**Background**

Biochemistry and water laboratories identify and measure dissolved substances by the light they give off when lit with another colour. They need a benchtop fluorescence spectrophotometer that a computer runs and that copes with scarce samples. We are a small optical-instrument workshop and expect to sell 300 a year.

**Goals**

- Scan the exciting and the measured wavelength independently, each from 200 to 900 nm.
- Offer several bandwidths on each side, the narrowest 1.5 nm or finer, the widest 15 nm or coarser.
- Set wavelengths in steps of 0.2 nm or finer; survey the full range in 2 s.
- Measure 0.6 ml in a standard cuvette.
- Let the user take the cuvette's holder out for cleaning without tools.
- Let a laboratory technician renew the light source on site with hand tools.

**Constraints**

- Cuvettes: 12.5 x 12.5 x 45 mm, 10 mm path; also micro cuvettes with their window centred 8.5 mm above the foot.
- Closed size at most 700 wide, 550 deep and 420 mm high; mass at most 26 kg, a two-person lift.
- 230 V through an IEC C14 inlet, at most 250 W; USB type B.
- Rooms of 10 to 35 °C; air blown out no hotter than 70 °C.
- IEC 61010-1. No ultraviolet may reach a user at the open sample chamber.
- A 150 ml spill stays in the chamber.
- Calibration survives a move to a bench that isn't flat.
- Production cost 6,000 euros; all tooling together 40,000 euros.
- One technician aligns an instrument within a day.

The designer's answer:

**Lighting six millimetres of liquid**

The small sample decides more than anything else. In a cuvette 10 mm square inside, 0.6 ml stands 6 mm deep on a 1.25 mm glass floor, so the beam must fit between 1.25 and 7.25 mm above the foot.

Both wavelengths must scan continuously, which rules out sets of colour filters. I need two monochromators: one between lamp and sample, one between sample and detector. Laid flat, they would have upright slits. With 8 mm slits and transfer optics that shrink the image by 75/92, the patch of light would be 6.5 mm tall, more than the liquid's 6 mm. I stand both boxes on edge. The slits then lie horizontal, and even the widest, 4 mm, gives a patch only 3.3 mm tall.

The holder puts the beam 8.5 mm above its pocket floor, as micro cuvettes need. A loose 5 mm spacer lifts an ordinary cuvette, so the beam passes 3.5 mm above its foot and lights from 1.9 to 5.1 mm at its focus. Two leaf springs press the cuvette into one corner of the 12.7 mm pocket.

For the source I weigh a deuterium and tungsten pair against one xenon arc. The pair needs a changeover and gives a weaker spot. A 150 W arc spans nearly the whole range alone and leaves 100 W of the allowance for the rest. A silica plate sends a little of the beam to a photodiode, whose signal divides out the arc's flicker. The glow is gathered at 90 degrees to the beam and goes through a wheel of long-pass filters, because a grating set to 600 nm also passes 300. A side-window photomultiplier reads it.

**Slits, gratings and their drive**

A 1200-line grating has 833 nm between lines. With 150 mm mirrors the spread is 833/150, at most 5.6 nm per millimetre. At 100 mm it would be 8.3, and a 1.5 nm band would ask for a 0.18 mm slit. I cut slits by laser in 0.2 mm stainless foil and don't want them narrower than the foil is thick, so I stay with 150 mm. One disc carries five pairs, 0.2 to 4 mm wide, and a blank. A single motor therefore changes entrance and exit together, where adjustable jaws would need matching at both ends.

Wavelength follows 1,578 nm x sin(angle), so 200 to 900 nm takes 27.5 degrees. A stepper directly on the shaft moves 3.1 nm per sixteenth step, which is hopeless. A sine bar would do, but its straight-line scale is worth little when a computer does the sums. I use a single-start worm on a 90-tooth wheel: 0.00125 degrees per sixteenth step, or 0.034 nm. A full scan takes 27.5 x 90/360 = 6.9 motor turns, a mean of 206 rpm over 2 s.

The worm is free-cutting steel and the wheel phosphor bronze. A spring holds one flank in contact, and a hardened 6 mm pin in a slot limits travel. A stalled drive gives about 3 N m; at 26 mm radius the pin takes 115 N.

**A bench that ignores the table**

Slits, mirrors and grating must keep their places, so each monochromator has a one-piece housing. Bolted plates would add joints to the light path, and milling from solid would turn most of the block into chips. Sand casting in A356 needs only a pattern, and one pattern serves both boxes. It asks for draft and for some stock where I mill.

Everything optical sits on an 8 mm aluminium plate. Four supports would bend it whenever the base twisted; three posts can't fight each other over height. The base is 1.5 mm steel, laser cut and folded, with the supplies on its floor.

**Lamp, heat and ultraviolet**

The lamp stands in its own folded aluminium house. I estimate 22 m³/h through it. If all 200 W leave that way, the air warms by 200/(1.2 x 1005 x 22/3600) = 27 K, reaching 62 °C in a 35 °C room. A 70 °C cut-out stops the lamp if the flow fails. A baffle and a shade keep direct light from the grille and the flue.

A hatch in the rear wall leads to the lamp door, whose 172 x 68 mm opening passes the 150 mm lamp. Two screws then recentre the condenser.

A spring-return shutter closes the beam. The lid switch lies in series with its solenoid, so no software can hold it open.

**Making three hundred**

An injection mould for a cover 610 x 460 mm would swallow the tooling money. I cast cover, lid, cap and chamber in polyurethane, in cheap moulds. That also lets hinge bosses, flue collar and screw inserts come in one piece, which folded sheet would need welding for. The chamber is a seamless tub, with its screws on islands 6 mm above the floor. Flat parts are laser cut, round ones turned, and mounts and holder milled.

Optics, lamp, both supplies, detector, fan, switches and bearings are bought. Five identical stepper motors serve both gratings, both slit discs and the filter wheel.

**Order of assembly**

Feet, inlet, indicators and supplies go into the base first. On the bench I fit the chamber, transfer optics and lamp house, then slide in the two finished monochromators so that their tubes enter their neighbours. The bench drops into the base on its posts. The lamp house's back, controller, front panel and cuvette holder follow. The cover comes last, screwed from below, after the optics have been aligned in the open.

**Check against the brief**

The model below lacks the other lamp with its ozone catalyst, the excitation filters, the second cut-off and the higher lips that I call for here, and it can't be released without them.

- Range: both drives turn through 200 to 900 nm; whether there is enough light at the ends is to be tested. The ozone-free lamp gives very little near 200 nm, and 900 nm is the detector's limit. Excitation therefore misses 200 nm, and the lamp must be one with an undoped silica bulb, which passes it. That bulb makes ozone, so the lamp house needs a catalyst on its own roof, where it also works while I align with the cover off; its drag on the 22 m³/h has to be worked out. Excitation above 400 nm also carries its second order, so it needs filters of its own.
- Bandwidth: about 1.1 to 22 nm from slit widths, met on paper. Mirror errors at the finest slit are to be tested.
- Step: 0.034 nm, met.
- Survey in 2 s: the speed is modest; motor torque with the preload is to be tested.
- Micro cuvettes: met at 8.5 mm. 0.6 ml fill: shown only at the focus. The silica lens focuses 200 nm some 12 mm early; the patch's height there has to be worked out, and a mask added if it touches the floor.
- Holder out without tools: met, with one thumb screw and two dowels.
- Lamp change on site: met.
- Size: about 612 x 473 x 365 mm over switch, finger tab and hatch screws, met.
- Mass: 21 kg planned, perhaps 23 with every piece counted; met either way.
- Mains: C14 inlet, met. The supplies deliver up to 150 + 50 = 200 W, so their losses must stay under 50 W; the lamp supply's input is to be measured. USB type B: the rear wall has the opening; the socket belongs to the controller board, whose components aren't drawn.
- Exhaust: 62 °C estimated without the catalyst, to be tested with it; 250 W would make it 69, so the fan may have to grow. Drift from 10 to 35 °C is to be tested.
- Ultraviolet and IEC 61010-1: to be tested. The lid switch opens only when the lid has risen 10 to 13 mm, just before its skirt clears the cover's front lip. Stray light at that moment needs measuring. The shutter is still swinging shut then, so the cover's lips round the opening must stand higher and overlap the lid until it has closed. How much higher has to be worked out from its closing time and a briskly raised lid; the cuvette will be a deeper reach. One welded reed or jammed shutter would leave the beam open, so a second, independent cut-off must be added.
- Spill: about 190 ml below the islands' tops, met.
- Uneven bench: three posts serve it; to be tested.
- Cost and tooling: not costed. One housing pattern and shared motors serve them; soft moulds last some 25 casts, so a year's supply has to be priced.
- Alignment in a day: to be tested.

Two weak spots stay open. The worm's centre distance may stray by 0.2 mm, which is all the clearance between tooth tips and roots; the tolerances that set it have to be added up. The two foam seals, 6 mm thick in 4 mm gaps, depend on how true the cast cover comes out, so its drawing needs a limit.

design.py (build123d, millimetres) builds the pieces and their assembly, and ends with product, the parts list, where each made piece names the folder of its shop programs. Its other words: bodies: what moves as one, the first standing still; joins: how the copies of a body hold; joints: a tree, each at 0 in the pose drawn; after: joints that move first; holds_by: the pair that keeps a setting, or hand, or load; loose: taken away before the rest moves; stops: copies that meet at the end of a range; couples: gears, screws, belts and cables; followers: pushed along until they touch; springs: their two ends; order: each copy with the way it comes from, and how far; show: about six seconds of the product at work; comes_out: pulls right out; bends: pressed aside as the other moves; yearly: how many are made in a year; spec: the ratings, loads, sizes and flows of such a product; harnesses: wires and cables with their ends, holds and runs, cut to length. Part 1 of 3:

FILE: design.py
"""Benchtop fluorescence spectrophotometer, 200 to 900 nm: a xenon arc, two upright Czerny-Turner monochromators,"""
import math
from collections import defaultdict
from typing import NamedTuple

from build123d import *


UP, DOWN, RIGHT, LEFT, BACK, FRONT = Rot(0, 0, 0), Rot(180, 0, 0), Rot(0, 90, 0), Rot(0, -90, 0), Rot(-90, 0, 0), Rot(90, 0, 0)
PITCH = {2: 0.4, 3: 0.5, 4: 0.7, 5: 0.8, 6: 1, 14: 1, 22: 1, 27: 0.75}
CUT, BOTH = Mode.SUBTRACT, (-1, 1)
TIGHT = 0.03  # a pressed pin's hole is reamed so much under size


class Holes(NamedTuple):
    """Like holes; each place is a mouth, its z out of the metal. kind: drill, flat (a flat floor), ream, bore, tap or sink."""
    places: list
    d: float
    depth: float
    kind: str = "drill"
    blind: bool = False


def spots(way, points):
    return [Pos(*p) * way for p in points]


def grid(dx, dy, z=0, x=0, y=0):
    return [(x + i * dx / 2, y + j * dy / 2, z) for i in BOTH for j in BOTH]


def polar(r, angle, x=0):
    return x + r * math.cos(math.radians(angle)), r * math.sin(math.radians(angle))


def raised(places, by):
    return [p * Pos(0, 0, by) for p in places]


def behind(places, by):
    """The far mouths of holes through a wall."""
    return [p * Pos(0, 0, -by) * DOWN for p in places]


def within(frames, places):
    return [f * p for f in frames for p in places]


# Case
WIDTH, DEPTH, WALL, EDGE_R = 610, 460, 4, 6
DRAFT = 0.5  # the cover's sides lean in to leave the mould
FOOT_H, KNEE_Z, RIM_Z, LUG_Z = 20, 59.5, 97, 105
BASE_W, BASE_D, BASE_T, TUCK = 600, 450, 1.5, 15
FLOOR_Z = FOOT_H + BASE_T
SWEEP = [(-232, 242), (-32, 312), (232, 331)]  # the top's convex arc, y and z
HOLLOW = [(-232, 242.5), (-100, 265), (30, 330)]  # the concave arc beside the lid
STEP_X, BLEND_R = 32, 70
FEET = grid(444, 316, FOOT_H)
LUGS = grid(550, 370, LUG_Z)  # the cover is screwed from below
INDICATORS = spots(FRONT, [(x, -BASE_D / 2, 69) for x in (218, 248)])
PANEL_X = (-247, 18)
INLET = Plane((-BASE_W / 2, 25, 79), (0, 0, 1), (-1, 0, 0)).location  # IEC 60320 C14 on the left side
EARTH = Pos(-235, 0, FOOT_H)
LAMP_X, LAMP_Y = -201, 124
DECK = Pos(LAMP_X, LAMP_Y, 345) * Rot(-7.5, 0, 0)  # the turret's sloping top
CAP_SCREWS = [(0, y, 0) for y in (-43, 39)]
HATCH = Pos(-175, DEPTH / 2, RIM_Z) * Rot(DRAFT, 0, 0) * Pos(0, 0, 110) * BACK  # in the rear wall, for changing and centring the lamp
HATCH_W, HATCH_H, HATCH_LAP = 150, 196, 13
HATCH_SCREWS = spots(UP, grid(HATCH_W + HATCH_LAP + 1, 160))

# Lid
LID_X, LID_W, LID_PLAY, LID_OPEN = -117, 243, 1.5, 120
LID_Y, SILL_Z, SKIRT_Z = -DEPTH / 2 - WALL, 155, 144
HINGE_Y, HINGE_Z, KNUCKLE_R, PIN_D, END_PLAY = -3, 301, 9, 5, 0.55
BUSH_D, BUSH_L, PIN_L, INSERT_L = 8, 12, 20, 8  # the pins screw into inserts in the lid
LID_ARC = [(LID_Y, 243), (-107, 291), (HINGE_Y, HINGE_Z + KNUCKLE_R)]
LEDGE = [(-206, 216), (7, 290)]  # the cheeks land here, in a light-tight groove
HINGES = [Pos(LID_X + s * LID_W / 2, HINGE_Y, HINGE_Z) * way for s, way in zip(BOTH, (LEFT, RIGHT))]
LID_INSERTS = raised(HINGES, LID_PLAY - END_PLAY)

# Optical bench on three posts
BENCH_Z, BENCH_T, SHEET = 70, 8, 2
POST_D, POST_H = 16, BENCH_Z - BENCH_T - FLOOR_Z
POSTS = [(5, -195), (-244, 196), (250, 10)]
SLIT_R, MONO_HALF = 38, 68  # slits above and below a monochromator's axis; that axis above its foot
AXIS_Z = BENCH_Z + MONO_HALF
BEAM_Z, ARC_Z, SAMPLE_Y = AXIS_Z - SLIT_R, AXIS_Z + SLIT_R, -110
MONOS = spots(FRONT, [(-25, LAMP_Y, AXIS_Z), (84, SAMPLE_Y, AXIS_Z)])  # excitation, emission

# Monochromator: x from the slits to the mirrors, y across the spectrum, z along the grating's axis
FOCAL, GRATING_X, GRATING, GLASS_T, MIRROR_D = 150, 38, 36, 6, 40
MIRROR_R, FOCUS_RANGE = 304.8, 1.5  # tilted, a mirror focuses at 150.4; its mount slides either way to set that
MIRROR_TILT = math.degrees(math.atan(SLIT_R / (FOCAL - GRATING_X))) / 2
BOX_FACE, BOX_END, BOX_RIM, BOX_FLOOR, BOX_BACK, BOX_WALL, BOX_FLANGE = -3, 190, 26, -26, -33, 5.5, 50
PAD_Z, BOSS_Z, BOSS_D, STOCK = -24, -52, 28, 2
JOURNAL, BEARING_D, BEARING_W, BEARING_LIP = 8, 16, 5, 1.1  # flanged bearing F688
FLANGE_BACK, SKIM_X, RECESS_X, RECESS_D = 5.5, 9, 0.7, 94
SKIM_HALF, SKIM_R = 20, 8  # the front wall is milled inside, where the slit hub's long set screw sweeps it
MIRRORS = [Pos(FOCAL, s * SLIT_R, PAD_Z) * Rot(0, 0, s * MIRROR_TILT) for s in BOTH]
MOUNT_W, MOUNT_SCREW = 16, Pos(16.5, 0, 0) * DOWN
PUSH, PULL = spots(RIGHT, [(24, s * 4, 37) for s in BOTH])  # two screws tilt the mirror either way, and lock each other
GUIDES = spots(UP, [(x, MOUNT_W / 2 + 1.5, 0) for x in (12, 21)])  # a mount's side lies on two pins, which set its yaw
MODULE, TEETH, WHEEL_T, WORM_D, WORM_TIP = 0.8, 90, 6, 14, 0.6  # 0.00125 degrees, 0.03 nm, a sixteenth step
LEAD = math.pi * MODULE
HELIX = math.degrees(math.atan(MODULE / WORM_D))
WHEEL_D = MODULE * TEETH / math.cos(math.radians(HELIX))
MOTOR_UP, BRACKET_T, MESH_Z, WORM_Z, WORM_L = 30, 2.5, 33, 5, 38  # a motor's axis over its bracket's foot; mesh and worm from its flange
WHEEL_Z = BOX_BACK - MOTOR_UP
SPINDLE = Pos(GRATING_X, 0, 0)
PAD_D, PADS = 25, [SPINDLE, *(Pos((m * MOUNT_SCREW).position.X, (m * MOUNT_SCREW).position.Y) for m in MIRRORS)]
WORM_MOTOR = Plane((GRATING_X + MESH_Z, -(WHEEL_D + WORM_D) / 2, WHEEL_Z), (0, 1, 0), (-1, 0, 0)).location
SCAN = (-3, 38)  # zero order at 0, 200 nm at 7.3, 900 nm at 34.8 degrees
STOP_R, STOP_AT, STOP_D, STOP_PLAY = 26, -27, 6, 0.3  # a hardened pin in a slot bears the stalled drive, 3 N m
SLOT_ENDS = [STOP_AT + end - s * math.degrees(STOP_PLAY / STOP_R) for s, end in zip(BOTH, SCAN)]
HOOK_R, HOOK_AT, ANCHOR, GROOVE_Z = 22, 72, (100, 22), 13.5
SPRING_ENDS = [Vector(*p, BOX_BACK - GROOVE_Z) for p in (polar(HOOK_R, HOOK_AT, GRATING_X), ANCHOR)]
SPRING_D, SPRING_WIRE, SPRING_L = 6, 0.6, round((SPRING_ENDS[1] - SPRING_ENDS[0]).length - 3, 1)
HOME_R, SENSOR_REACH, SENSOR_UP = 31, 10, 10  # the home hole; a sensor's beam from its origin
HOME_SENSOR = Pos(GRATING_X, HOME_R + SENSOR_REACH, WHEEL_Z + SENSOR_UP) * Rot(0, 180, 0)
SENSOR_SCREWS = spots(UP, [(s * 9, 4, 0) for s in BOTH])
PLATE_T, FOIL, MASK_T, SLIT_L, SLIT_STEP = 5, 0.2, 2.5, 8, 28.8  # 16 full steps, so that the motor rests unpowered at each slit
SLITS = (0.2, 0.4, 1, 2, 4)  # 1, 2, 5, 10 and 20 nm; the sixth place is blank
SLIT_MOTOR = Pos(BOX_FACE - PLATE_T, 0, 0) * RIGHT * Rot(0, 0, 90)
SLIT_HUB = Pos(0, 0, PLATE_T - BOX_FACE + FOIL / 2)
SLIT_STOP_R, SLIT_STOP_AT = 15.5, 70
SLIT_STOP = Pos(*polar(SLIT_STOP_R, SLIT_STOP_AT), PLATE_T - BOX_FACE + RECESS_X) * DOWN
MOTOR_SCREWS = spots(UP, grid(26, 26))  # NEMA 14 flange
BRACKET_SCREWS = spots(BACK, [(s * 11, -MOTOR_UP, 10) for s in BOTH])
BRACKET_PINS = spots(BACK, [(0, -MOTOR_UP, z) for z in (MESH_Z, 14)])  # the first, under the mesh, sets the centre distance
PLATE_SCREWS = spots(DOWN, grid(122, 80))
HUB_L, HUB_SET, HUB_SCREWS = 15, Pos(0, 6, 12) * BACK, spots(DOWN, [(s * 8.5, 0, 0) for s in BOTH])
TURNED_HUB = Pos(0, 0, 21) * Rot(0, 180, 0)  # boss toward the motor
COVER_SCREWS = spots(UP, [(x, s * 61, BOX_RIM) for x in (11, 183) for s in BOTH])
MONO_FEET = spots(FRONT, [(5, -MONO_HALF, -20), (5, -MONO_HALF, 10), (184, -MONO_HALF, -5)])
DETECTOR = MONOS[1] * SLIT_MOTOR * Pos(SLIT_R, 0, 0)
CAN, CAN_Y, CAN_BORE = 38, (-51, 36), 33
CAN_SCREWS = spots(UP, [(15, s * 20, 0) for s in BOTH])
SOCKET = Pos(0, CAN_Y[0], -CAN / 2) * FRONT
SOCKET_SCREWS = spots(UP, [(s * 15, s * 15, 0) for s in BOTH])
CAN_DEEP, WINDOW_D = 84, 16

# Lamp house, about the lamp's axis on the bench
LAMP_HOUSE = Pos(LAMP_X, LAMP_Y, BENCH_Z)
HOUSE_W, HOUSE_Y, HOUSE_H, SHADE_Z, INSULATOR_H = 90, (-49, 58), 240, 215, 20
SIDE_ENDS, OVERLAP, LAP = (56, 46), 14, 0.1  # the back wraps round both sides; the right one is short, to clear the brake's punch
FAN = Pos(-HOUSE_W / 2, 0, 95) * LEFT
FAN_T, DUCT_L, DUCT_T, FAN_SCREWS = 25, 26, 3, spots(UP, grid(71.5, 71.5))
FLUE, FLUE_W, FLUE_D = LAMP_HOUSE * Pos(0, -4, HOUSE_H + SHEET + 4), 80, 62  # the mouth of the cover's collar
FLUE_SEAL = [(FLUE_W + 10, FLUE_D + 10, 13), (FLUE_W - 4, FLUE_D - 4, 6)]
CUT_OUT = Pos(0, HOUSE_Y[0] - LAP - SHEET, 224) * FRONT  # in the exhaust, and in the shade
CUT_OUT_SCREWS = spots(UP, [(s * 12, 0, 0) for s in BOTH])
CONDENSER = Pos(HOUSE_W / 2, 0, ARC_Z - BENCH_Z) * RIGHT * Rot(0, 0, 90)
CENTRING_D, CENTRING_L, CENTRING_PLAY = 62, 20, 1.5
CENTRING = [Rot(0, 0, a) * Pos(CENTRING_D / 2, 0, 8) * RIGHT for a in (0, 90, 225)]  # side screw, height screw, spring plunger
CENTRING_SCREWS = spots(DOWN, [(*polar(27, a), 0) for a in (135, 315)])
HOUSE_FEET = spots(UP, [(s * 22, y, 0) for y in (HOUSE_Y[0] - 11, HOUSE_Y[1] + 13) for s in BOTH])
BACK_SCREWS = [Pos(s * HOUSE_W / 2, y - OVERLAP / 2, z) * way for s, y, way in zip(BOTH, SIDE_ENDS, (LEFT, RIGHT)) for z in (42 if s < 0 else 66, 200)]  # clear of the fan and the beam cover
DOOR, DOOR_W, DOOR_H = Pos(0, HOUSE_Y[1] + SHEET, 120) * BACK, 84, 188
DOOR_SCREWS = spots(UP, grid(68, 144))
DOOR_SWITCH, DOOR_MAGNET = DOOR * Pos(0, DOOR_H / 2 + 12) * Rot(0, 0, 180), DOOR * Pos(0, DOOR_H / 2 - 4, SHEET) * RIGHT * Rot(90, 0, 0)
LAMP_SOCKET = LAMP_HOUSE * Pos(0, 0, INSULATOR_H)
SOCKET_D, SOCKET_H, LAMP_SET, LAMP_TERMINAL = 24, 32, Pos(0, 12, 26) * BACK, Pos(0, 12, 7) * BACK  # both face the door
BAFFLE, BAFFLE_FEET = LAMP_HOUSE * Pos(-29, 0, 0) * Rot(0, 0, -90), spots(UP, [(s * 15, -6.5, 0) for s in BOTH])
LAMP_HALF, LEAD_HOLE = 70, (LAMP_X + 27, LAMP_Y + 25)

# Transfer optics and sample chamber, whose origin is under the cuvette
SPLITTER, FOLD = Pos(-70, LAMP_Y, BENCH_Z), Pos(LID_X, LAMP_Y, BENCH_Z) * Rot(0, 0, 135)
BEAM_UP = BEAM_Z - BENCH_Z
SPLITTER_PLAN, SPLITTER_H = [(-14, -14), (-14, -26), (24, -26), (24, 14), (14, 14)], 44
SPLITTER_FEET = spots(DOWN, [(16, 2, 0), (-4, -18, 0)])
MONITOR = Pos(0, -26, BEAM_UP) * FRONT
CHAMBER = Pos(LID_X, SAMPLE_Y, BENCH_Z)
CHAMBER_X, CHAMBER_Y, CHAMBER_H, SUMP_Z, SEAL_T = 108, (-102, 85), 77, 10, 6  # the floor holds 190 ml under SUMP_Z
SEAL_Y, SEAL_D = sum(CHAMBER_Y) / 2, CHAMBER_Y[1] - CHAMBER_Y[0]
SEAL = [(2 * CHAMBER_X + 3, SEAL_D + 3, 2), (2 * CHAMBER_X - 17, SEAL_D - 17, 8)]
CHAMBER_FEET = spots(UP, grid(180, 140, 0, 0, -8))
PORTS = [Pos(0, CHAMBER_Y[1] - WALL, BEAM_UP) * FRONT * Rot(0, 0, 90), Pos(CHAMBER_X - WALL, 0, BEAM_UP) * LEFT]
CELLS, LENS_F = [LAMP_HOUSE * CONDENSER, *within([CHAMBER], PORTS)], (40, 75, 50)
CELL_D, CELL_L, CELL_SEAT, APERTURE, LENS_D, LENS_EDGE, RING_L = 42, 14, 3, 22, 25, 3, 4
CELL_SCREWS = spots(DOWN, [(s * 17.5, 0, 0) for s in BOTH])
LAMP_TUBE_L, SAMPLE_TUBE_L, TUBE_D, TUBE_BORE = 108, 72, 25, 18
SHUTTER_ARM, SHUTTER_T, SHUTTER_SWING = 37, 1, 45
SHROUD_T, SHUTTER_Y = 3, 2  # the wall of beam cover and filter drum; the back of the shutter's box
SHUTTER = Pos(LID_X + SHUTTER_ARM, SHUTTER_Y, BEAM_Z) * FRONT * Rot(0, 0, 180)
SOLENOID_SCREWS, SOLENOID_L = spots(UP, [(0, s * 8, 0) for s in BOTH]), 16
SHROUD_FEET = spots(UP, [(x, y, BENCH_Z) for x, y in ((-141.5, -12), (-53.5, -12), (-100, 167.5))])
TRIM_PORT = FOLD * Pos(26.5, 0, 55)  # a spanner reaches the fold mirror's screws here
FILTER_R, FILTER_WHEEL_R, DRUM_D, DRUM_L, DRUM_LUG = 32, 43.5, 96, 27, 9
FILTER_MOTOR = Plane((LID_X + CHAMBER_X + DRUM_L + PLATE_T, SAMPLE_Y - FILTER_R, BEAM_Z), (0, -1, 0), (-1, 0, 0)).location
DRUM_SCREWS, FILTER_STOP_AT = spots(DOWN, grid(70, 70)), 70
FILTER_STOP = Pos(*polar(SLIT_STOP_R, FILTER_STOP_AT), 0) * DOWN
SWITCH, SWITCH_SCREWS = Pos(62.5, CHAMBER_Y[0], 62) * FRONT, spots(UP, [(s * 7, 0, 0) for s in BOTH])
MAGNET = Pos(LID_X + SWITCH.position.X, LID_Y + WALL, SILL_Z + 5) * Rot(0, 0, -90)  # 3 mT at the reed, which opens when the lid has risen 10 to 13
HOSE_PORTS = spots(FRONT, [(s * 20, CHAMBER_Y[0], 20) for s in BOTH])

# Cuvette holder: a sprung 12.7 pocket for the standard 12.5 x 12.5 x 45 cuvette, beam 8.5 above its floor
HOLDER = CHAMBER * Pos(0, 0, SUMP_Z)
TRAY_T, HOLDER_W, HOLDER_H, CUVETTE, POCKET, BEAM_HEIGHT = 5, 32, 35, 12.5, 12.7, 8.5
POCKET_Z, POCKET_OFF = BEAM_UP - SUMP_Z - TRAY_T - BEAM_HEIGHT, (CUVETTE - POCKET) / 2
SPACER_D, SPACER_T = 11.5, 5  # lifts a 0.5 ml fill into the beam; it is tipped out past the leaves for micro cuvettes
HOLDER_POST = HOLDER * Pos(0, 0, TRAY_T)
HOLDER_SCREWS = spots(DOWN, [(s * 10, -s * 10, 0) for s in BOTH])
DOWELS, HAND_SCREW, TRAY, TRAY_Y = [(-26, 8), (26, 8)], (0, -48), (72, 88, 8), -20
LEAF_T, LEAF_W, LEAF_L, LEAF_R, LEAF_BEND, LEAF_FOOT, LEAF_PRESS = 0.3, 5, 11, 1.2, 75, 5.5, 0.6  # drawn free; the cuvette presses it back with 1.5 N
LEAF_OFF = CUVETTE / 2 + LEAF_L * math.cos(math.radians(LEAF_BEND)) + LEAF_R + LEAF_T - LEAF_PRESS
LEAVES = [Rot(0, 0, a) * Pos(0, -LEAF_OFF, HOLDER_H) for a in (0, -90)]
LEAF_SCREW = Pos(0, -3, 0)

# The inlet's two-pole switch: in each pole a sprung plunger of the rocker tips a see-saw contact blade over its knife edge
ROCKER, ROCKER_TILT, ROCKER_HEEL, TRUNNION_D, TRUNNION_SPAN = Pos(0, 14, 2), 9, (8.2, -3), 1.2, 15.4
WELL_HALF, POLE_PITCH, POLE_W, TAB_X = 9.6, 7, 5, 4  # the knife edges lead to the tabs at +x, the fixed contacts to those at -x
KNIFE_DOWN, KNIFE_H, BLADE_TILT, BLADE_T, BLADE_W, BLADE_WAIST, CONTACT_ARM = 12, 3, 18, 0.5, 4.6, 3.2, 6  # the contacts part by over 3 mm
STEM_D, STEM_L, PLUNGER_D, PLUNGER_L = 4.2, 10, 2.5, 6  # the plungers' noses are greased
CLICK_D, CLICK_WIRE, CLICK_FREE, CLICK_RATE = 2.4, 0.3, 8, 1.1  # their springs
NOSE_DOWN = (KNIFE_DOWN * math.cos(math.radians(BLADE_TILT)) - BLADE_T - PLUNGER_D / 2) / math.cos(math.radians(ROCKER_TILT + BLADE_TILT))
CLICK_L = NOSE_DOWN + PLUNGER_D / 2 - PLUNGER_L
WELL_Z = (ROCKER * Rot(0, ROCKER_TILT, 0) * FRONT * Pos(*ROCKER_HEEL)).position.Z  # the rocker's heels stop on the floor of its well
POLES = [ROCKER * Pos(0, s * POLE_PITCH / 2, 0) for s in BOTH]  # live, neutral
STEMS, KNIVES = within(POLES, [Rot(0, -ROCKER_TILT, 0)]), raised(POLES, -KNIFE_DOWN)

# Electrics
BOARD_W, BOARD_D, BOARD_T, STANDOFF_H, USB_X = 90, 190, 1.6, 10, 20
BOARD = Pos(215, 126, BENCH_Z + STANDOFF_H)
BOARD_SCREWS = [(x, y, 0) for x in (-40, 40) for y in (-89, 0, 84)]
SUPPLY, SUPPLY_SCREWS = Pos(112, 32, FLOOR_Z) * Rot(0, 0, 180), spots(DOWN, grid(74, 62))
BALLAST, BALLAST_SCREWS = Pos(-45, 140, FLOOR_Z) * Rot(0, 0, 180), spots(DOWN, grid(140, 76))
HV_OUTLET = Pos(68, -25, 17) * RIGHT  # the ignition lead is potted into the lamp supply
PANEL_SCREWS = spots(DOWN, [(LID_X + s * 60, -195, BENCH_Z - BENCH_T) for s in BOTH])
BENCH_EARTH = Pos(-170, 6, BENCH_Z)
# Cable ties pass through two holes beside their run: x, y and the run's heading
BENCH_TIES = {"e1": (-45, 207, 0), "e2": (35, 207, 0), "e3": (115, 207, 0), "m1": (70, -22, 0), "m2": (205, -12, 90), "m3": (135, -22, 0), "l1": (-150, 48, 0), "l2": (-40, 60, 0),
              "l3": (55, 84, 0), "l4": (130, 84, 0), "f1": (55, -185, 0), "f2": (165, -150, 0), "f3": (283, -148, 90), "f4": (283, -20, 90), "d2": (85, -2, 0), "d3": (150, -2, 0)}
FLOOR_TIES = {"p1": (-190, 30, 0), "p2": (-100, 30, 0), "p3": (-10, 30, 0), "d1": (35, 15, 0)}
BENCH_TIES, FLOOR_TIES = ({name: Pos(x, y, z) * Rot(0, 0, a) for name, (x, y, a) in ties.items()} for ties, z in ((BENCH_TIES, BENCH_Z), (FLOOR_TIES, FLOOR_Z)))
HOUSE_TIES = {"h1": Pos(-HOUSE_W / 2, -32, 28) * LEFT}  # under the fan, where the baffle hides it from the arc


def tie_holes(ties):
    return within(ties.values(), spots(UP, [(0, s * 4.5, 0) for s in BOTH]))


def block(x0, x1, y0, y1, z0, z1, mode=Mode.ADD):
    with Locations((x0, y0, z0)):
        Box(x1 - x0, y1 - y0, z1 - z0, align=Align.MIN, mode=mode)


def rod(d, z0, z1, mode=Mode.ADD):
    with Locations((0, 0, (z0 + z1) / 2)):
        Cylinder(d / 2, z1 - z0, mode=mode)


def prism(plane, outline, amount, mode=Mode.ADD, both=False):
    extrude(plane * Face(Wire.make_polygon(outline)), amount, dir=plane.z_dir, both=both, mode=mode)


def turned(outline, mode=Mode.ADD):
    """A closed outline of radius and z, revolved about z."""
    revolve(Plane.XZ * Face(Wire.make_polygon(outline)), Axis.Z, mode=mode)


def pierce(*sets):
    for h in sets:
        with Locations(*h.places):
            rod(h.d, -h.depth, 0.5, CUT)
            if h.blind and h.kind != "flat":  # down to the drill's point
                pitch = PITCH[h.d] if h.kind == "tap" else 0
                r, floor = (h.d - pitch) / 2, -h.depth - 2 * pitch
                with BuildPart() as point:
                    turned([(0, 0), (r, 0), (r, floor), (0, floor - 0.6 * r)])
                add(point.part, mode=CUT)
            if h.kind == "sink":
                Cone(0, h.d, h.d, align=(Align.CENTER, Align.CENTER, Align.MAX), mode=CUT)


def fold(plane, x0, x1, angle, t, length, r=None, flare=None):
    """A bend along the plane's x axis and the flange beyond it; gives the plane at the flange's far edge. flare: half widths at root and edge."""
    centre = Pos(0, 0, t + (r or t) if angle > 0 else -(r or t))
    edge = Face(Wire.make_polygon([(x0, 0, 0), (x1, 0, 0), (x1, 0, t), (x0, 0, t)]))
    add(plane * Solid.revolve(edge, abs(angle), Axis(centre.position, (angle, 0, 0))))
    beyond = plane.location * centre * Rot(angle, 0, 0) * centre.inverse()
    root, far = ((-flare[0], flare[0]), (-flare[1], flare[1])) if flare else ((x0, x1), (x0, x1))
    prism(Plane(beyond), [(root[0], 0), (root[1], 0), (far[1], length), (far[0], length)], t)
    return Plane(beyond * Pos(0, length, 0))


def side_view(hollow):
    with BuildSketch() as view:
        with BuildLine():
            ThreePointArc(*SWEEP)
            Polyline(SWEEP[2], (SWEEP[2][0], 0), (SWEEP[0][0], 0), SWEEP[0])
        make_face()
        if hollow:
            with BuildLine():
                ThreePointArc((HOLLOW[0][0] - 4, HOLLOW[0][1]), *HOLLOW[1:])
                Polyline(HOLLOW[2], (HOLLOW[0][0] - 4, HOLLOW[2][1]), (HOLLOW[0][0] - 4, HOLLOW[0][1]))
            make_face(mode=CUT)
            fillet(view.vertices().sort_by_distance(HOLLOW[2])[0], BLEND_R)
    return view.sketch


def hood(inset):
    """The cover as a solid, so much smaller all round."""
    halves = []
    for hollow, keep in ((True, Keep.BOTTOM), (False, Keep.TOP)):
        with BuildPart() as half:
            with BuildSketch(Plane.XY.offset(RIM_Z)):
                RectangleRounded(WIDTH - 2 * inset, DEPTH - 2 * inset, EDGE_R - inset)
            extrude(amount=260, taper=DRAFT)
            with BuildSketch(Plane.YZ):
                with Locations((0, -1.1 * inset)):
                    add(side_view(hollow))
            extrude(amount=WIDTH, both=True, mode=Mode.INTERSECT)
            if not inset:
                fillet([e for e in half.edges() if e.bounding_box().min.Z > RIM_Z + 1], 3.5)
            split(bisect_by=Plane((STEP_X + inset, 0, SWEEP[0][1]), z_dir=(1, 0, -0.02)), keep=keep)
        halves.append(half.part)
    with BuildPart() as turret:
        with BuildSketch(Plane((LAMP_X, LAMP_Y, 315))):
            RectangleRounded(120 - 2 * inset, 118 - 2 * inset, 10 - inset)
        extrude(amount=45, taper=4)
        split(bisect_by=Plane(DECK).offset(-inset), keep=Keep.BOTTOM)
    with BuildPart() as body:
        add([*halves, turret.part])
        side, (y0, z0), (y1, z1) = Plane.YZ.offset(LID_X), *LEDGE
        groove = [(-DEPTH, SILL_Z - inset), (y0 + inset, SILL_Z - inset), (y0 + inset, z0 - inset), (y1 + inset, z1 - inset), (y1 + inset, 325), (-DEPTH, 325)]
        prism(side, groove, LID_W / 2 + LID_PLAY + inset, CUT, True)
        lip, sill, back = LID_W / 2 - WALL - LID_PLAY, y0 - 7, HINGE_Y - KNUCKLE_R - LID_PLAY
        if not inset:
            prism(side, [(sill, SILL_Z), (sill, z0 + 6), (back, HINGE_Z - 1), (back, SILL_Z)], lip, both=True)
            block(LID_X - lip + WALL, LID_X + lip - WALL, -DEPTH, y0, SILL_Z + 8, 325, CUT)
        half = lip - WALL + inset
        block(LID_X - half, LID_X + half, sill + WALL - inset, back - WALL + inset, SILL_Z - inset, 325, CUT)
    return body.part


COVER_INSERTS = spots(DOWN, LUGS) + within([HATCH], HATCH_SCREWS)


def make_cover():
    outside = hood(0)
    with BuildPart() as ribs:
        for x, y, z in LUGS:
            with Locations((x, y, z)):
                Cone(6, 8, 230, align=(Align.CENTER, Align.CENTER, Align.MIN))
                block(min(0, x / 9), max(0, x / 9), -WALL / 2, WALL / 2, 0, 230)
        for s in BOTH:  # hinge bosses
            x = LID_X + s * (LID_W / 2 + LID_PLAY + 7)
            block(x - 5, x + 5, HINGE_Y - 8, HINGE_Y + 8, HINGE_Z - 8, HINGE_Z + 20)
        half = LID_W / 2 + LID_PLAY + WALL
        block(LID_X - half, LID_X + half, LEDGE[1][0], LEDGE[1][0] + 15, HINGE_Z - 2, HINGE_Z + 30)  # beam behind the lid's stop
        with BuildSketch(Plane(FLUE)):  # collar that takes the lamp's air up to the cap
            RectangleRounded(FLUE_W + 2 * WALL, FLUE_D + 2 * WALL, 8 + WALL)
        extrude(amount=40)
        for screw in HATCH_SCREWS[::2]:  # ribs for the hatch's inserts
            x = (HATCH * screw).position.X
            block(x - 6, x + 6, DEPTH / 2 - 12, DEPTH / 2, 120, 340)
    with BuildPart() as cover:
        add(outside)
        add(hood(WALL) - ribs.part, mode=CUT)
        with BuildSketch(Plane((LID_X, SAMPLE_Y + SEAL_Y, SILL_Z))):  # the way into the chamber
            RectangleRounded(2 * CHAMBER_X - 20, SEAL_D - 20, 8)
        extrude(amount=-WALL, mode=CUT)
        with Locations(Pos(LID_X, HINGE_Y, HINGE_Z) * Rot(-LID_OPEN, 0, 0) * Rot(LID_SLOPE, 0, 0)):  # the open lid leans on this bevel
            block(-LID_W / 2 - LID_PLAY, LID_W / 2 + LID_PLAY, -30, 0, 0, KNUCKLE_R, CUT)
        with BuildSketch(Plane(FLUE)):
            RectangleRounded(FLUE_W, FLUE_D, 8)
        extrude(amount=45, mode=CUT)
        with BuildSketch(Plane(HATCH)):
            RectangleRounded(HATCH_W, HATCH_H, 10)
        extrude(amount=WALL + 1, both=True, mode=CUT)
        with BuildSketch(Plane((-WIDTH / 2, LAMP_Y, BENCH_Z + FAN.position.Z), (0, 1, 0), (1, 0, 0))):  # fan grille
            with GridLocations(8, 0, 10, 1):
                SlotOverall(76, 4, rotation=90)
        extrude(amount=2 * WALL, mode=CUT)
        pierce(Holes(COVER_INSERTS, 5, 6), Holes(COVER_INSERTS, 4.2, 9), Holes(raised(HINGES, LID_PLAY + BUSH_L), BUSH_D, BUSH_L + 0.5),
               Holes([Pos((DECK * Pos(x, y, -WALL / 2)).position) * Pos(0, 0, WALL) for x, y, _ in CAP_SCREWS], 4, 2 * WALL))
    return cover.part


LID_SLOPE = math.degrees(math.atan2(*reversed(tuple(Edge.make_three_point_arc(*LID_ARC) % 1)[:2])))


def make_lid():
    side, (y0, z0), (y1, z1) = Plane.YZ.offset(LID_X), *LEDGE
    ledge = lambda y: (y, z0 + (z1 - z0) * (y - y0) / (y1 - y0))
    with BuildPart() as lid:
        with BuildSketch(side):
            with BuildLine():
                ThreePointArc(*LID_ARC)
                Polyline(LID_ARC[2], ledge(HINGE_Y), ledge(y0 - 1), (y0 - 1, SILL_Z + 1), (LID_Y + WALL, SILL_Z + 1), (LID_Y + WALL, SKIRT_Z), (LID_Y, SKIRT_Z), LID_ARC[0])
            make_face()
        extrude(amount=LID_W / 2, both=True)
        fillet(lid.edges().filter_by(Axis.X).sort_by_distance((LID_X, *LID_ARC[0]))[0], 5)
        fillet([e for e in lid.edges() if not e.bounding_box().size.X and (e.geom_type == GeomType.CIRCLE or e.center().Y < LID_Y + 0.1)], 2)
        with BuildSketch(side):
            with BuildLine():
                top = ThreePointArc((LID_Y + WALL, LID_ARC[0][1] - 2.5), *[(y, z - WALL) for y, z in LID_ARC[1:]])
                Polyline(top @ 1, (HINGE_Y, 0), (LID_Y + WALL, 0), top @ 0)
            make_face()
        extrude(amount=LID_W / 2 - WALL, both=True, mode=CUT)
        with Locations(Pos(LID_X, HINGE_Y, HINGE_Z) * RIGHT):
            Cylinder(KNUCKLE_R - 0.05, LID_W)
            Cylinder(PIN_D, LID_W + 2 * (LID_PLAY - END_PLAY))
        block(LID_X - LID_W / 2 + 2, LID_X + LID_W / 2 - 2, HINGE_Y - KNUCKLE_R, HINGE_Y, HINGE_Z, HINGE_Z + 6)
        with BuildSketch(Plane((LID_X, LID_Y, SKIRT_Z), (1, 0, 0), (0, -1, 0))):  # the skirt's bowed edge
            with BuildLine():
                bow = ThreePointArc((-LID_W / 2 - 1, 5), (0, 0.5), (LID_W / 2 + 1, 5))
                Polyline(bow @ 1, (LID_W, -1), (-LID_W, -1), bow @ 0)
            make_face()
        extrude(amount=-WALL, mode=CUT)
        with BuildSketch(Plane((LID_X, LID_Y + 1, SKIRT_Z + 7.5), (1, 0, 0), (0, -1, 0))):  # finger tab
            RectangleRounded(62, 13, 1.5)
        extrude(amount=5.5)
        fillet(lid.faces().sort_by(Axis.Y)[0].edges(), 1)
        pierce(Holes(LID_INSERTS, 6, INSERT_L), Holes(LID_INSERTS, 5.2, INSERT_L + 1.5))
    return lid.part


def make_lamp_hatch():
    with BuildPart() as hatch:
        with BuildSketch():
            RectangleRounded(HATCH_W + 2 * HATCH_LAP, HATCH_H + HATCH_LAP, 6)
        extrude(amount=SHEET)
        pierce(Holes(raised(HATCH_SCREWS, SHEET), 4.8, SHEET))
    return hatch.part


def make_vent_cap():
    with BuildPart() as cap:
        for inset, mode in ((0, Mode.ADD), (3, CUT)):
            with BuildSketch():
                RectangleRounded(110 - 2.4 * inset, 110 - 2.4 * inset, 5 - inset)
            with BuildSketch(Plane((0, -4, 13.5 - inset))):
                RectangleRounded(100 - 1.6 * inset, 92 - inset, 5 - inset)
            loft(mode=mode)
        with BuildSketch(Plane.YZ):  # side vents
            with BuildLine():
                Spline((-44, 0), (-10, 4.5), (22, 6), (42, 0))
                Line((42, 0), (-44, 0))
            make_face()
        extrude(amount=60, both=True, mode=CUT)
        with BuildSketch(Plane((0, -2, 5))):  # top vents
            with GridLocations(0, 9, 1, 7):
                SlotOverall(72, 4)
        extrude(amount=10, mode=CUT)
        with Locations(*CAP_SCREWS):
            rod(8, 0, 11.5)
            rod(2.4, 0, 9.5, CUT)
    return cap.part


def make_base():
    lean, t = math.atan(TUCK / (KNEE_Z - FOOT_H)), BASE_T
    low, knee = (2 * t * math.tan(a / 2) for a in (math.pi / 2 - lean, lean))
    slope, wall = TUCK / math.sin(lean) - low - knee, LUG_Z - 2 * t - KNEE_Z - knee
    flat = (BASE_W / 2 - TUCK - low, BASE_D / 2 - TUCK - low)
    with BuildPart() as base:
        block(-flat[0], flat[0], -flat[1], flat[1], FOOT_H, FLOOR_Z)
        for turn in (0, 90, 180, 270):  # rear, left, front, right
            side = turn % 180 // 90
            half = (BASE_W / 2, BASE_D / 2 - t - 0.3)[side]  # an open seam at each corner
            flare = (half - TUCK + low * math.sin(lean), half - knee * math.sin(lean))
            edge = fold(Plane(Rot(0, 0, turn) * Pos(0, flat[1 - side], FOOT_H)), -flat[side], flat[side], 90 - math.degrees(lean), t, slope, flare=flare)
            for span in [(-flare[1], -PANEL_X[1]), (-PANEL_X[0], flare[1])] if turn == 180 else [(-flare[1], flare[1])]:
                top = fold(edge, *span, math.degrees(lean), t, wall)
            for _, y, _ in LUGS[:2] * side:
                fold(top, y - 14, y + 14, 90, t, 30)
        with Locations(INLET):
            Box(27.5, 47.5, 4 * t, mode=CUT)
        with Locations((BOARD.position.X + USB_X, BASE_D / 2, BOARD.position.Z + BOARD_T + 5.5)):  # USB 2.0 type B
            Box(14, 4 * t, 13, mode=CUT)
        with BuildSketch(Plane.XY.offset(FOOT_H)):  # air for the supplies
            with Locations((-45, 84), (112, 88)):
                with GridLocations(9, 0, 14, 1):
                    SlotOverall(18, 4, rotation=90)
        extrude(amount=t, mode=CUT)
        floor = lambda points, d: Holes(spots(DOWN, [(x, y, FOOT_H) for x, y, *_ in points]), d, t)
        pierce(floor(FEET, 8.75), floor(POSTS, 6.6), floor([EARTH.position], 4), floor([*LUGS, *(p.position for p in PANEL_SCREWS)], 10), Holes(spots(UP, LUGS), 5.5, t),
               floor([p.position for p in within([SUPPLY], SUPPLY_SCREWS) + within([BALLAST], BALLAST_SCREWS)], 3.6), Holes(tie_holes(FLOOR_TIES), 4, t), Holes(INDICATORS, 14.2, t))
    return base.part


def make_access_panel():
    t, z, y = BASE_T, BENCH_Z - BENCH_T - BASE_T, -BASE_D / 2 + 2 * BASE_T
    with BuildPart() as panel:
        block(PANEL_X[0] + 0.7, PANEL_X[1] - 0.7, y, y + 10, z, z + t)
        block(LID_X - 75, LID_X + 75, y, y + 36, z, z + t)
        fold(Plane((0, y, z), (-1, 0, 0), (0, 0, 1)), -PANEL_X[1] + 0.7, -PANEL_X[0] - 0.7, 90, t, RIM_Z - 0.5 - z - 2 * t)
        pierce(Holes(behind(PANEL_SCREWS, 0), 5.5, t))
    return panel.part


def on_bench(places):
    return spots(UP, [(p.position.X, p.position.Y, BENCH_Z) for p in places])


UNDER_SCREWS = on_bench([*within(MONOS, MONO_FEET), *within([SPLITTER], SPLITTER_FEET), FOLD * MOUNT_SCREW])
BENCH_HOLES = [Holes(on_bench([*within([LAMP_HOUSE], HOUSE_FEET), *within([BAFFLE], BAFFLE_FEET), *within([CHAMBER], CHAMBER_FEET), *SHROUD_FEET, *PANEL_SCREWS, BENCH_EARTH]), 4, BENCH_T, "tap"),
               Holes(on_bench(within([BOARD], spots(UP, BOARD_SCREWS))), 3, BENCH_T, "tap"),
               Holes(within([FOLD], GUIDES), 3 - TIGHT, BENCH_T, "ream"), Holes(UNDER_SCREWS, 4.8, BENCH_T), Holes(spots(UP, [(*p, BENCH_Z) for p in POSTS]), 7, BENCH_T),
               Holes(tie_holes(BENCH_TIES), 4, BENCH_T), Holes([LAMP_HOUSE], 5.5, BENCH_T)]


def make_bench():
    with BuildPart() as bench:
        with BuildSketch(Plane.XY.offset(BENCH_Z)) as plan:
            Polygon((-230, -214), (70, -214), (130, -162), (292, -162), (292, 22), (261, 22), (261, 217), (-254, 217), (-254, 54), (-180, 54), (-180, -18), (-230, -18), align=None)
            for x0, x1, y0, y1 in ((15, 165, 8, 74), (-160, -10, 10, 36), (100, 245, -128, -94), (0, 140, 102, 185), (185, 245, 50, 195)):  # windows
                with Locations((x0, y0)):
                    Rectangle(x1 - x0, y1 - y0, align=Align.MIN, mode=CUT)
            fillet(plan.vertices(), 8)
            with Locations((LID_X + CHAMBER_X + DRUM_L / 2 + 2, SAMPLE_Y - FILTER_R)):  # the filter drum dips through
                RectangleRounded(DRUM_L + 15, 86, 3, mode=CUT)
            with Locations(LEAD_HOLE):
                Circle(11, mode=CUT)
        extrude(amount=-BENCH_T)
        pierce(*BENCH_HOLES)
    return bench.part


POST_HOLES = [Holes([Pos(0, 0, POST_H), DOWN], 6, 13, "tap", True)]


def make_bench_post():
    with BuildPart() as post:
        rod(POST_D, 0, POST_H)
        chamfer(post.edges().filter_by(GeomType.CIRCLE), 0.5)
        pierce(*POST_HOLES)
    return post.part


def make_housing_casting():
    """The monochromator housing as cast, parted at its back."""
    rim, back, wide = BOX_RIM + STOCK, BOX_BACK - STOCK, (-MONO_HALF - 3.5, MONO_HALF + 0.5)
    with BuildPart() as casting:
        with BuildSketch(Plane((BOX_END / 2 + 0.5, sum(wide) / 2, back))):
            RectangleRounded(BOX_END + 1, wide[1] - wide[0] - 0.6, 4)
        extrude(amount=rim - back, taper=1.2)
        for z in (-BOX_FLANGE, back, BOX_FLANGE):  # flange for the slit plate
            draft = abs(z - back) * math.tan(math.radians(1.2))
            with BuildSketch(Plane((1.2, sum(wide) / 2, z))):
                Rectangle(15.2 - 2 * draft, wide[1] - wide[0] - 2 * draft)
        loft(ruled=True)
        with BuildSketch(Plane((11.7, sum(wide) / 2, back - 3), (1, 0, 0), (0, -1, 0))):  # fillet at the flange's root
            Rectangle(4, 3, align=(Align.MAX, Align.MIN))
            Circle(3, mode=CUT)
        extrude(amount=MONO_HALF, both=True)
        with BuildSketch(Plane((0, 0, rim))) as cavity:
            with Locations(((SKIM_X + BOX_END - BOX_WALL) / 2, 0)):
                RectangleRounded(BOX_END - BOX_WALL - SKIM_X, 2 * (MONO_HALF - BOX_WALL), 16)
            with Locations((BOX_END, 0)):  # baffle between the mirrors
                SlotOverall(146, 5, mode=CUT)
            fillet(cavity.vertices().sort_by_distance((BOX_END, 0))[:2], 5)
        extrude(amount=BOX_FLOOR - rim, taper=1.5, mode=CUT)
        with BuildSketch(Plane.XY.offset(BOX_FLOOR)):
            with Locations(*PADS):
                Circle(PAD_D / 2 - 0.5)
        extrude(amount=PAD_Z + STOCK - BOX_FLOOR, taper=5)
        with BuildSketch(Plane((GRATING_X, 0, back))):  # bearing boss
            Circle(BOSS_D / 2 + STOCK)
        extrude(amount=BOSS_Z - BOX_BACK, taper=1.5)
        fillet(casting.edges().filter_by_position(Axis.Z, BOX_FLOOR - 0.1, BOX_FLOOR + 0.1), 2)
        fillet(casting.edges().filter_by_position(Axis.Z, back - 0.1, back + 0.1).filter_by(lambda e: e.geom_type == GeomType.CIRCLE and e.is_closed), 2)
    return casting.part


BACK_HOLES = [Holes([Pos(GRATING_X, 0, BOSS_Z) * DOWN], BEARING_D - 0.01, PAD_Z - BOSS_Z, "bore"), Holes(within([WORM_MOTOR], BRACKET_SCREWS), 4, BOX_FLOOR - BOX_BACK, "tap"),
              Holes(raised(within([HOME_SENSOR], SENSOR_SCREWS), -20), 3, BOX_FLOOR - BOX_BACK, "tap"), Holes([Pos(*ANCHOR, BOX_BACK) * DOWN], 4 - TIGHT, BOX_FLOOR - BOX_BACK, "ream"),
              Holes(within([WORM_MOTOR], BRACKET_PINS) + behind(within(MIRRORS, GUIDES), PAD_Z - BOX_BACK), 3 - TIGHT, PAD_Z + STOCK - BOX_BACK, "ream")]
RIM_HOLES = [Holes(COVER_SCREWS, 3, 6, "tap", True)]
FACE_HOLES = [Holes(spots(LEFT, [(RECESS_X, 0, 0)]), 23, 11), Holes(spots(LEFT, [(RECESS_X, s * SLIT_R, 0) for s in BOTH]), 12, 11),
              Holes([SLIT_MOTOR * SLIT_STOP], 3 - TIGHT, 11, "ream"), Holes(raised(within([SLIT_MOTOR], PLATE_SCREWS), -PLATE_T), 4, 11, "tap")]
FOOT_HOLES = [Holes(MONO_FEET, 4, 9.5, "tap", True)]


def stop_slot():
    with BuildSketch() as slot:
        SlotArc(Edge.make_circle(STOP_R, Plane((GRATING_X, 0, 0)), *SLOT_ENDS), STOP_D + 2 * STOP_PLAY)
    return slot.sketch


def focus_slots():
    with BuildSketch() as slots:
        with Locations(*(Pos(0, 0, -PAD_Z) * m * Pos(MOUNT_SCREW.position) for m in MIRRORS)):
            SlotCenterToCenter(2 * FOCUS_RANGE, 4.5)
    return slots.sketch


def make_monochromator_housing():
    far = BOX_END + 10
    with BuildPart() as housing:
        add(make_housing_casting())
        block(-far, BOX_FACE, -far, far, -far, far, CUT)
        block(-far, far, -far, -MONO_HALF, -far, far, CUT)
        block(FLANGE_BACK, far, -far, far, BOX_RIM, far, CUT)
        block(-far, far, -far, far, -far, BOSS_Z, CUT)
        with BuildSketch(Plane.XY.offset(BOX_BACK)):
            with Locations((FLANGE_BACK, -far)):
                Rectangle(far, 2 * far, align=Align.MIN)
            with Locations(SPINDLE):
                Circle(BOSS_D / 2, mode=CUT)
        extrude(amount=-far, mode=CUT)
        with Locations(*PADS):
            rod(PAD_D, PAD_Z, 0, CUT)
        with BuildSketch(Plane((SKIM_X + SKIM_R, 0, -SKIM_HALF))):
            SlotCenterToCenter(2 * SKIM_HALF, 2 * SKIM_R, rotation=90)
        extrude(amount=far, mode=CUT)
        extrude(Pos(0, 0, BOX_BACK) * stop_slot(), 3, dir=(0, 0, 1), mode=CUT)
        extrude(focus_slots(), -far, mode=CUT)
        pierce(Holes([Pos(BOX_FACE, 0, 0) * LEFT], RECESS_D, RECESS_X - BOX_FACE), *BACK_HOLES, *RIM_HOLES, *FACE_HOLES, *FOOT_HOLES)
    return housing.part


def make_monochromator_cover():
    with BuildPart() as cover:
        with BuildSketch(Plane(((FLANGE_BACK + BOX_END) / 2, 0, BOX_RIM))):
            RectangleRounded(BOX_END - FLANGE_BACK - 0.6, 2 * MONO_HALF - 2, 2)
        extrude(amount=SHEET)
        pierce(Holes(raised(COVER_SCREWS, SHEET), 3.6, SHEET))
    return cover.part


# The light tubes screw in by M22 x 1
PLATE_HOLES = [Holes(spots(DOWN, [(s * SLIT_R, 0, 0) for s in BOTH]), 22, PLATE_T, "tap"), Holes([DOWN], 22.1, PLATE_T), Holes(raised(MOTOR_SCREWS, PLATE_T), 3.4, PLATE_T),
               Holes(PLATE_SCREWS, 4.5, PLATE_T), Holes(raised(within([Pos(SLIT_R, 0, 0)], CAN_SCREWS), PLATE_T), 3.4, PLATE_T, "sink")]


def make_slit_plate():
    with BuildPart() as plate:
        with BuildSketch():
            RectangleRounded(2 * MONO_HALF - 4, 2 * BOX_FLANGE, 4)
        extrude(amount=PLATE_T)
        pierce(*PLATE_HOLES)
    return plate.part


def hub_holes(bore=5.3):
    Circle(bore / 2, mode=CUT)
    with Locations(*(p.position for p in HUB_SCREWS)):
        Circle(1.2, mode=CUT)


def make_slit_disc():
    with BuildPart() as disc:
        with BuildSketch():
            Circle(RECESS_D / 2 - 1)
            for k, width in enumerate(SLITS):
                with PolarLocations(SLIT_R, 2, -k * SLIT_STEP):
                    Rectangle(width, SLIT_L, mode=CUT)
            hub_holes(5.1)
        extrude(amount=-FOIL)
    return disc.part


def make_slit_mask():
    """Fills the recess to 0.4 from the black foil, so that no light passes from port to port or round the rim."""
    with BuildPart() as mask:
        with BuildSketch(Plane.XY.offset(PLATE_T)):
            Circle(RECESS_D / 2 - 0.4)
            Circle(23, mode=CUT)
            with PolarLocations(SLIT_R, 2):
                RectangleRounded(6, SLIT_L + 2, 1, mode=CUT)
        extrude(amount=MASK_T)
    return mask.part


FILTERS = [Pos(*polar(FILTER_R, a), -SHEET) * DOWN for a in (90, 180, 270)]


def make_filter_wheel():
    with BuildPart() as wheel:
        with BuildSketch():
            Circle(FILTER_WHEEL_R)
            with PolarLocations(FILTER_R, 4):
                Circle(9.5, mode=CUT)
            hub_holes()
        extrude(amount=-SHEET)
    return wheel.part


FILTER_PLATE_HOLES = [Holes([DOWN], 22.1, PLATE_T), Holes([Pos(-FILTER_R, 0) * DOWN], TUBE_D + 0.8, PLATE_T), Holes(raised(MOTOR_SCREWS, PLATE_T) + DRUM_SCREWS, 3.4, PLATE_T),
                      Holes([FILTER_STOP], 3 - TIGHT, PLATE_T, "ream")]

def make_filter_plate():
    """Shuts the filter drum and carries the motor; the sample tube passes through it."""
    with BuildPart() as plate:
        with BuildSketch():
            Circle(DRUM_D / 2)
            with Locations(*(p.position for p in DRUM_SCREWS)):
                Circle(DRUM_LUG / 2)
            make_hull()
        extrude(amount=PLATE_T)
        pierce(*FILTER_PLATE_HOLES)
    return plate.part


def make_shutter_blade():
    with BuildPart() as blade:
        with BuildSketch():
            SlotCenterPoint((-SHUTTER_ARM / 2, 0), (0, 0), 10)
            Circle(12)
            with Locations((-SHUTTER_ARM, 0)):
                Circle(14)
            hub_holes()
        extrude(amount=-SHUTTER_T)
    return blade.part


HUB_OUTLINE = [(11, 0), (11, 3), (6, 3), (6, HUB_L - 0.4), (5.6, HUB_L)]
HUB_BORE, HUB_HOLES = Holes([Pos(0, 0, HUB_L)], 5, HUB_L, "ream"), [Holes(HUB_SCREWS, 2, 3, "tap"), Holes([HUB_SET], 3, 5, "tap")]


def make_hub():
    with BuildPart() as hub:
        turned([(0, 0), *HUB_OUTLINE, (0, HUB_L)])
        pierce(HUB_BORE, *HUB_HOLES)
    return hub.part


SHAFT_END, SHAFT_FLAT, HEAD_R = WHEEL_Z - WHEEL_T / 2, 3.5, 15
SHAFT_R = (JOURNAL - 0.02) / 2  # room for retaining compound in the bearings
SHAFT_OUTLINE = [(HEAD_R, GRATING / 2), (HEAD_R, PAD_Z + 2), (5.2, PAD_Z + 2), (5.2, PAD_Z + BEARING_LIP), (SHAFT_R, PAD_Z + BEARING_LIP), (SHAFT_R, SHAFT_END + 0.5), (SHAFT_R - 0.5, SHAFT_END)]


def make_grating_shaft():
    """The seat lies one grating behind the axis, so that the ruled face turns about itself."""
    with BuildPart() as shaft:
        turned([(0, GRATING / 2), *SHAFT_OUTLINE, (0, SHAFT_END)])
        block(-GLASS_T, HEAD_R, -HEAD_R, HEAD_R, -GRATING / 2 - 0.5, GRATING, CUT)
        block(SHAFT_FLAT, HEAD_R, -HEAD_R, HEAD_R, SHAFT_END, BOSS_Z - 2, CUT)
    return shaft.part


WHEEL_L, WHEEL_SET = BOSS_Z - BEARING_LIP - SHAFT_END, Pos(9, 0, WHEEL_T + 3) * RIGHT
WHEEL_OUTLINE = [(WHEEL_D / 2 + MODULE, 0), (WHEEL_D / 2 + MODULE, WHEEL_T), (9, WHEEL_T), (9, WHEEL_L - 0.9), (5.2, WHEEL_L - 0.9), (5.2, WHEEL_L)]
WHEEL_POST, WHEEL_STOP, BACKLASH = Pos(*polar(HOOK_R, HOOK_AT), WHEEL_T), Pos(*polar(STOP_R, STOP_AT), WHEEL_T), 0.1
WHEEL_BORE = Holes([Pos(0, 0, WHEEL_L)], JOURNAL, WHEEL_L, "ream")
WHEEL_HOLES = [Holes([WHEEL_SET], 3, 6, "tap"), Holes([WHEEL_POST], 4 - TIGHT, WHEEL_T, "ream"), Holes([WHEEL_STOP], STOP_D - TIGHT, WHEEL_T, "ream"), Holes([Pos(0, HOME_R, WHEEL_T)], 1.5, WHEEL_T)]


def make_worm_wheel():
    """A helical wheel; the greased worm locks it, and a spring keeps one flank in contact."""
    r, pressure = WHEEL_D / 2, math.radians(20)
    involute = lambda a: math.tan(a) - a
    half = lambda q: math.degrees((LEAD / 2 - BACKLASH) / WHEEL_D + involute(pressure) - involute(math.acos(r * math.cos(pressure) / q)))
    radii, twist = (r - 1.25 * MODULE, r, r + MODULE), math.degrees(WHEEL_T * math.tan(math.radians(HELIX)) / r)
    with BuildPart() as wheel:
        for z, turn in ((0, -twist / 2), (WHEEL_T, twist / 2)):
            with BuildSketch(Plane.XY.offset(z)):
                with BuildLine():
                    flanks = [[polar(q, turn + k * 360 / TEETH + s * half(q)) for q in radii[::-s]] for k in range(TEETH) for s in BOTH]
                    for flank, following in zip(flanks, flanks[1:] + flanks[:1]):
                        ThreePointArc(*flank)
                        Line(flank[2], following[0])
                make_face()
        loft(ruled=True)
        turned([(0, WHEEL_T), *WHEEL_OUTLINE[2:], (0, WHEEL_L)])
        pierce(WHEEL_BORE, *WHEEL_HOLES)
    return wheel.part


WORM_TOP, WORM_ROOT, WORM_NECK = WORM_D / 2 + MODULE, WORM_D / 2 - 1.25 * MODULE, (14, 18)
WORM_OUTLINE = [(7, 0), (7, WORM_NECK[0]), (WORM_ROOT - 0.2, WORM_NECK[0]), (WORM_ROOT - 0.2, WORM_NECK[1]), (WORM_TOP, WORM_NECK[1]), (WORM_TOP, WORM_L - 2), (WORM_ROOT - 0.2, WORM_L)]
WORM_SET, WORM_START = Pos(0, 7, 7) * BACK, MESH_Z - WORM_Z - 5.5 * LEAD
WORM_BORE, WORM_HOLES = Holes([Pos(0, 0, WORM_L)], 5, WORM_L, "ream"), [Holes([WORM_SET], 3, 6, "tap")]


def make_worm():
    flare = (WORM_TOP + 0.1 - WORM_ROOT) * math.tan(math.radians(20))
    gap = Plane.XZ * Face(Wire.make_polygon([(r, s * (WORM_TIP / 2 + f)) for r, f, s in ((WORM_ROOT, 0, -1), (WORM_TOP + 0.1, flare, -1), (WORM_TOP + 0.1, flare, 1), (WORM_ROOT, 0, 1))]))
    turn = Solid.sweep(gap, Edge.make_helix(LEAD, LEAD, WORM_ROOT), is_frenet=True)
    with BuildPart() as worm:
        with Locations(Rot(0, 0, 90)):
            turned([(0, WORM_NECK[0]), *WORM_OUTLINE[2:], (0, WORM_L)])
        for k in range(10):
            add(Pos(0, 0, WORM_START + k * LEAD) * turn, mode=CUT)
        rod(14, 0, WORM_NECK[0])
        pierce(WORM_BORE, *WORM_HOLES)
    return worm.part


BRACKET_HOLES = [Holes([DOWN], 22.1, BRACKET_T), Holes(raised(BRACKET_SCREWS, BRACKET_T), 4.8, BRACKET_T), Holes(raised(BRACKET_PINS[:1], BRACKET_T), 3.05, BRACKET_T, "ream")]


def make_motor_bracket():
    t = BRACKET_T
    with BuildPart() as bracket:
        block(-18, 18, 2 * t - MOTOR_UP, 18, 0, t)
        fold(Plane((0, 2 * t - MOTOR_UP, 0), (-1, 0, 0), (0, 0, 1)), -18, 18, 90, t, MESH_Z + 5 - 2 * t)
        with BuildSketch(Plane(BRACKET_PINS[1])):
            SlotOverall(5, 3.2, rotation=90)
        extrude(amount=t, mode=CUT)
        pierce(Holes(raised(MOTOR_SCREWS, t), 3.4, t), *BRACKET_HOLES)
    return bracket.part


SPRING_POST_OUTLINE = [(1.7, -5.5), (2, -5), (2, 0), (2.5, 0), (2.5, GROOVE_Z - 1), (1.5, GROOVE_Z - 1), (1.5, GROOVE_Z + 1), (2.5, GROOVE_Z + 1), (2.5, GROOVE_Z + 6)]


def make_spring_post():
    with BuildPart() as post:
        turned([(0, -5.5), *SPRING_POST_OUTLINE, (0, GROOVE_Z + 6)])
    return post.part


def make_preload_spring():
    with BuildPart() as spring:
        rod(SPRING_D, 0, SPRING_L)
        rod(SPRING_D - 2 * SPRING_WIRE, 0, SPRING_L, CUT)
    return spring.part


MOUNT_HOLES = [Holes([MOUNT_SCREW], 4, 9.5, "tap", True), Holes([PUSH], 3, 8, "tap"), Holes([PULL], 3.4, 8), Holes(raised([PULL], -13), 3, 5, "tap")]


def mount_profile():
    """The mirror is bonded to a leaf that the screws flex to trim its tilt."""
    with BuildSketch() as profile:
        Polygon((9, 0), (24, 0), (24, 42), (GLASS_T, 42), (GLASS_T, 23), (9, 23), align=None)
        fillet(profile.vertices().sort_by_distance((9, 23))[0], 2.6)
        with Locations((13.6, 40)):
            SlotOverall(50, 5.2, rotation=90, mode=CUT)
    return profile.sketch


def make_mirror_mount():
    with BuildPart() as mount:
        extrude(Plane.XZ * mount_profile(), MOUNT_W / 2, both=True)
        pierce(*MOUNT_HOLES)
    return mount.part


SPLITTER_HOLES = [Holes([Pos(24, 0, BEAM_UP) * RIGHT], 16, 33), Holes([MONITOR], 14, 34), Holes(SPLITTER_FEET, 4, 9.5, "tap", True)]


def make_splitter_block():
    with BuildPart() as splitter:
        prism(Plane.XY, SPLITTER_PLAN, SPLITTER_H)
        pierce(*SPLITTER_HOLES)
    return splitter.part


CELL_BORE = [(APERTURE / 2, 0), (APERTURE / 2, CELL_SEAT), (12.6, CELL_SEAT), (12.6, CELL_SEAT + 1.5), (13.5, CELL_SEAT + 1.5), (13.5, CELL_L)]  # a 25 mm lens under an M27 x 0.75 ring
CELL_HOLES = [Holes(CELL_SCREWS, 3, 7, "tap", True)]


def make_lens_cell():
    with BuildPart() as cell:
        turned([*CELL_BORE, (CELL_D / 2 - 0.5, CELL_L), (CELL_D / 2, CELL_L - 0.5), (CELL_D / 2, 0)])
        pierce(*CELL_HOLES)
    return cell.part


RING_HOLES = [Holes(spots(UP, [(s * 12.1, 0, RING_L) for s in BOTH]), 1, 2, blind=True)]


def make_lens_ring():
    with BuildPart() as ring:
        rod(27, 0, RING_L)
        rod(APERTURE - 1, 0, RING_L, CUT)
        pierce(*RING_HOLES)
    return ring.part
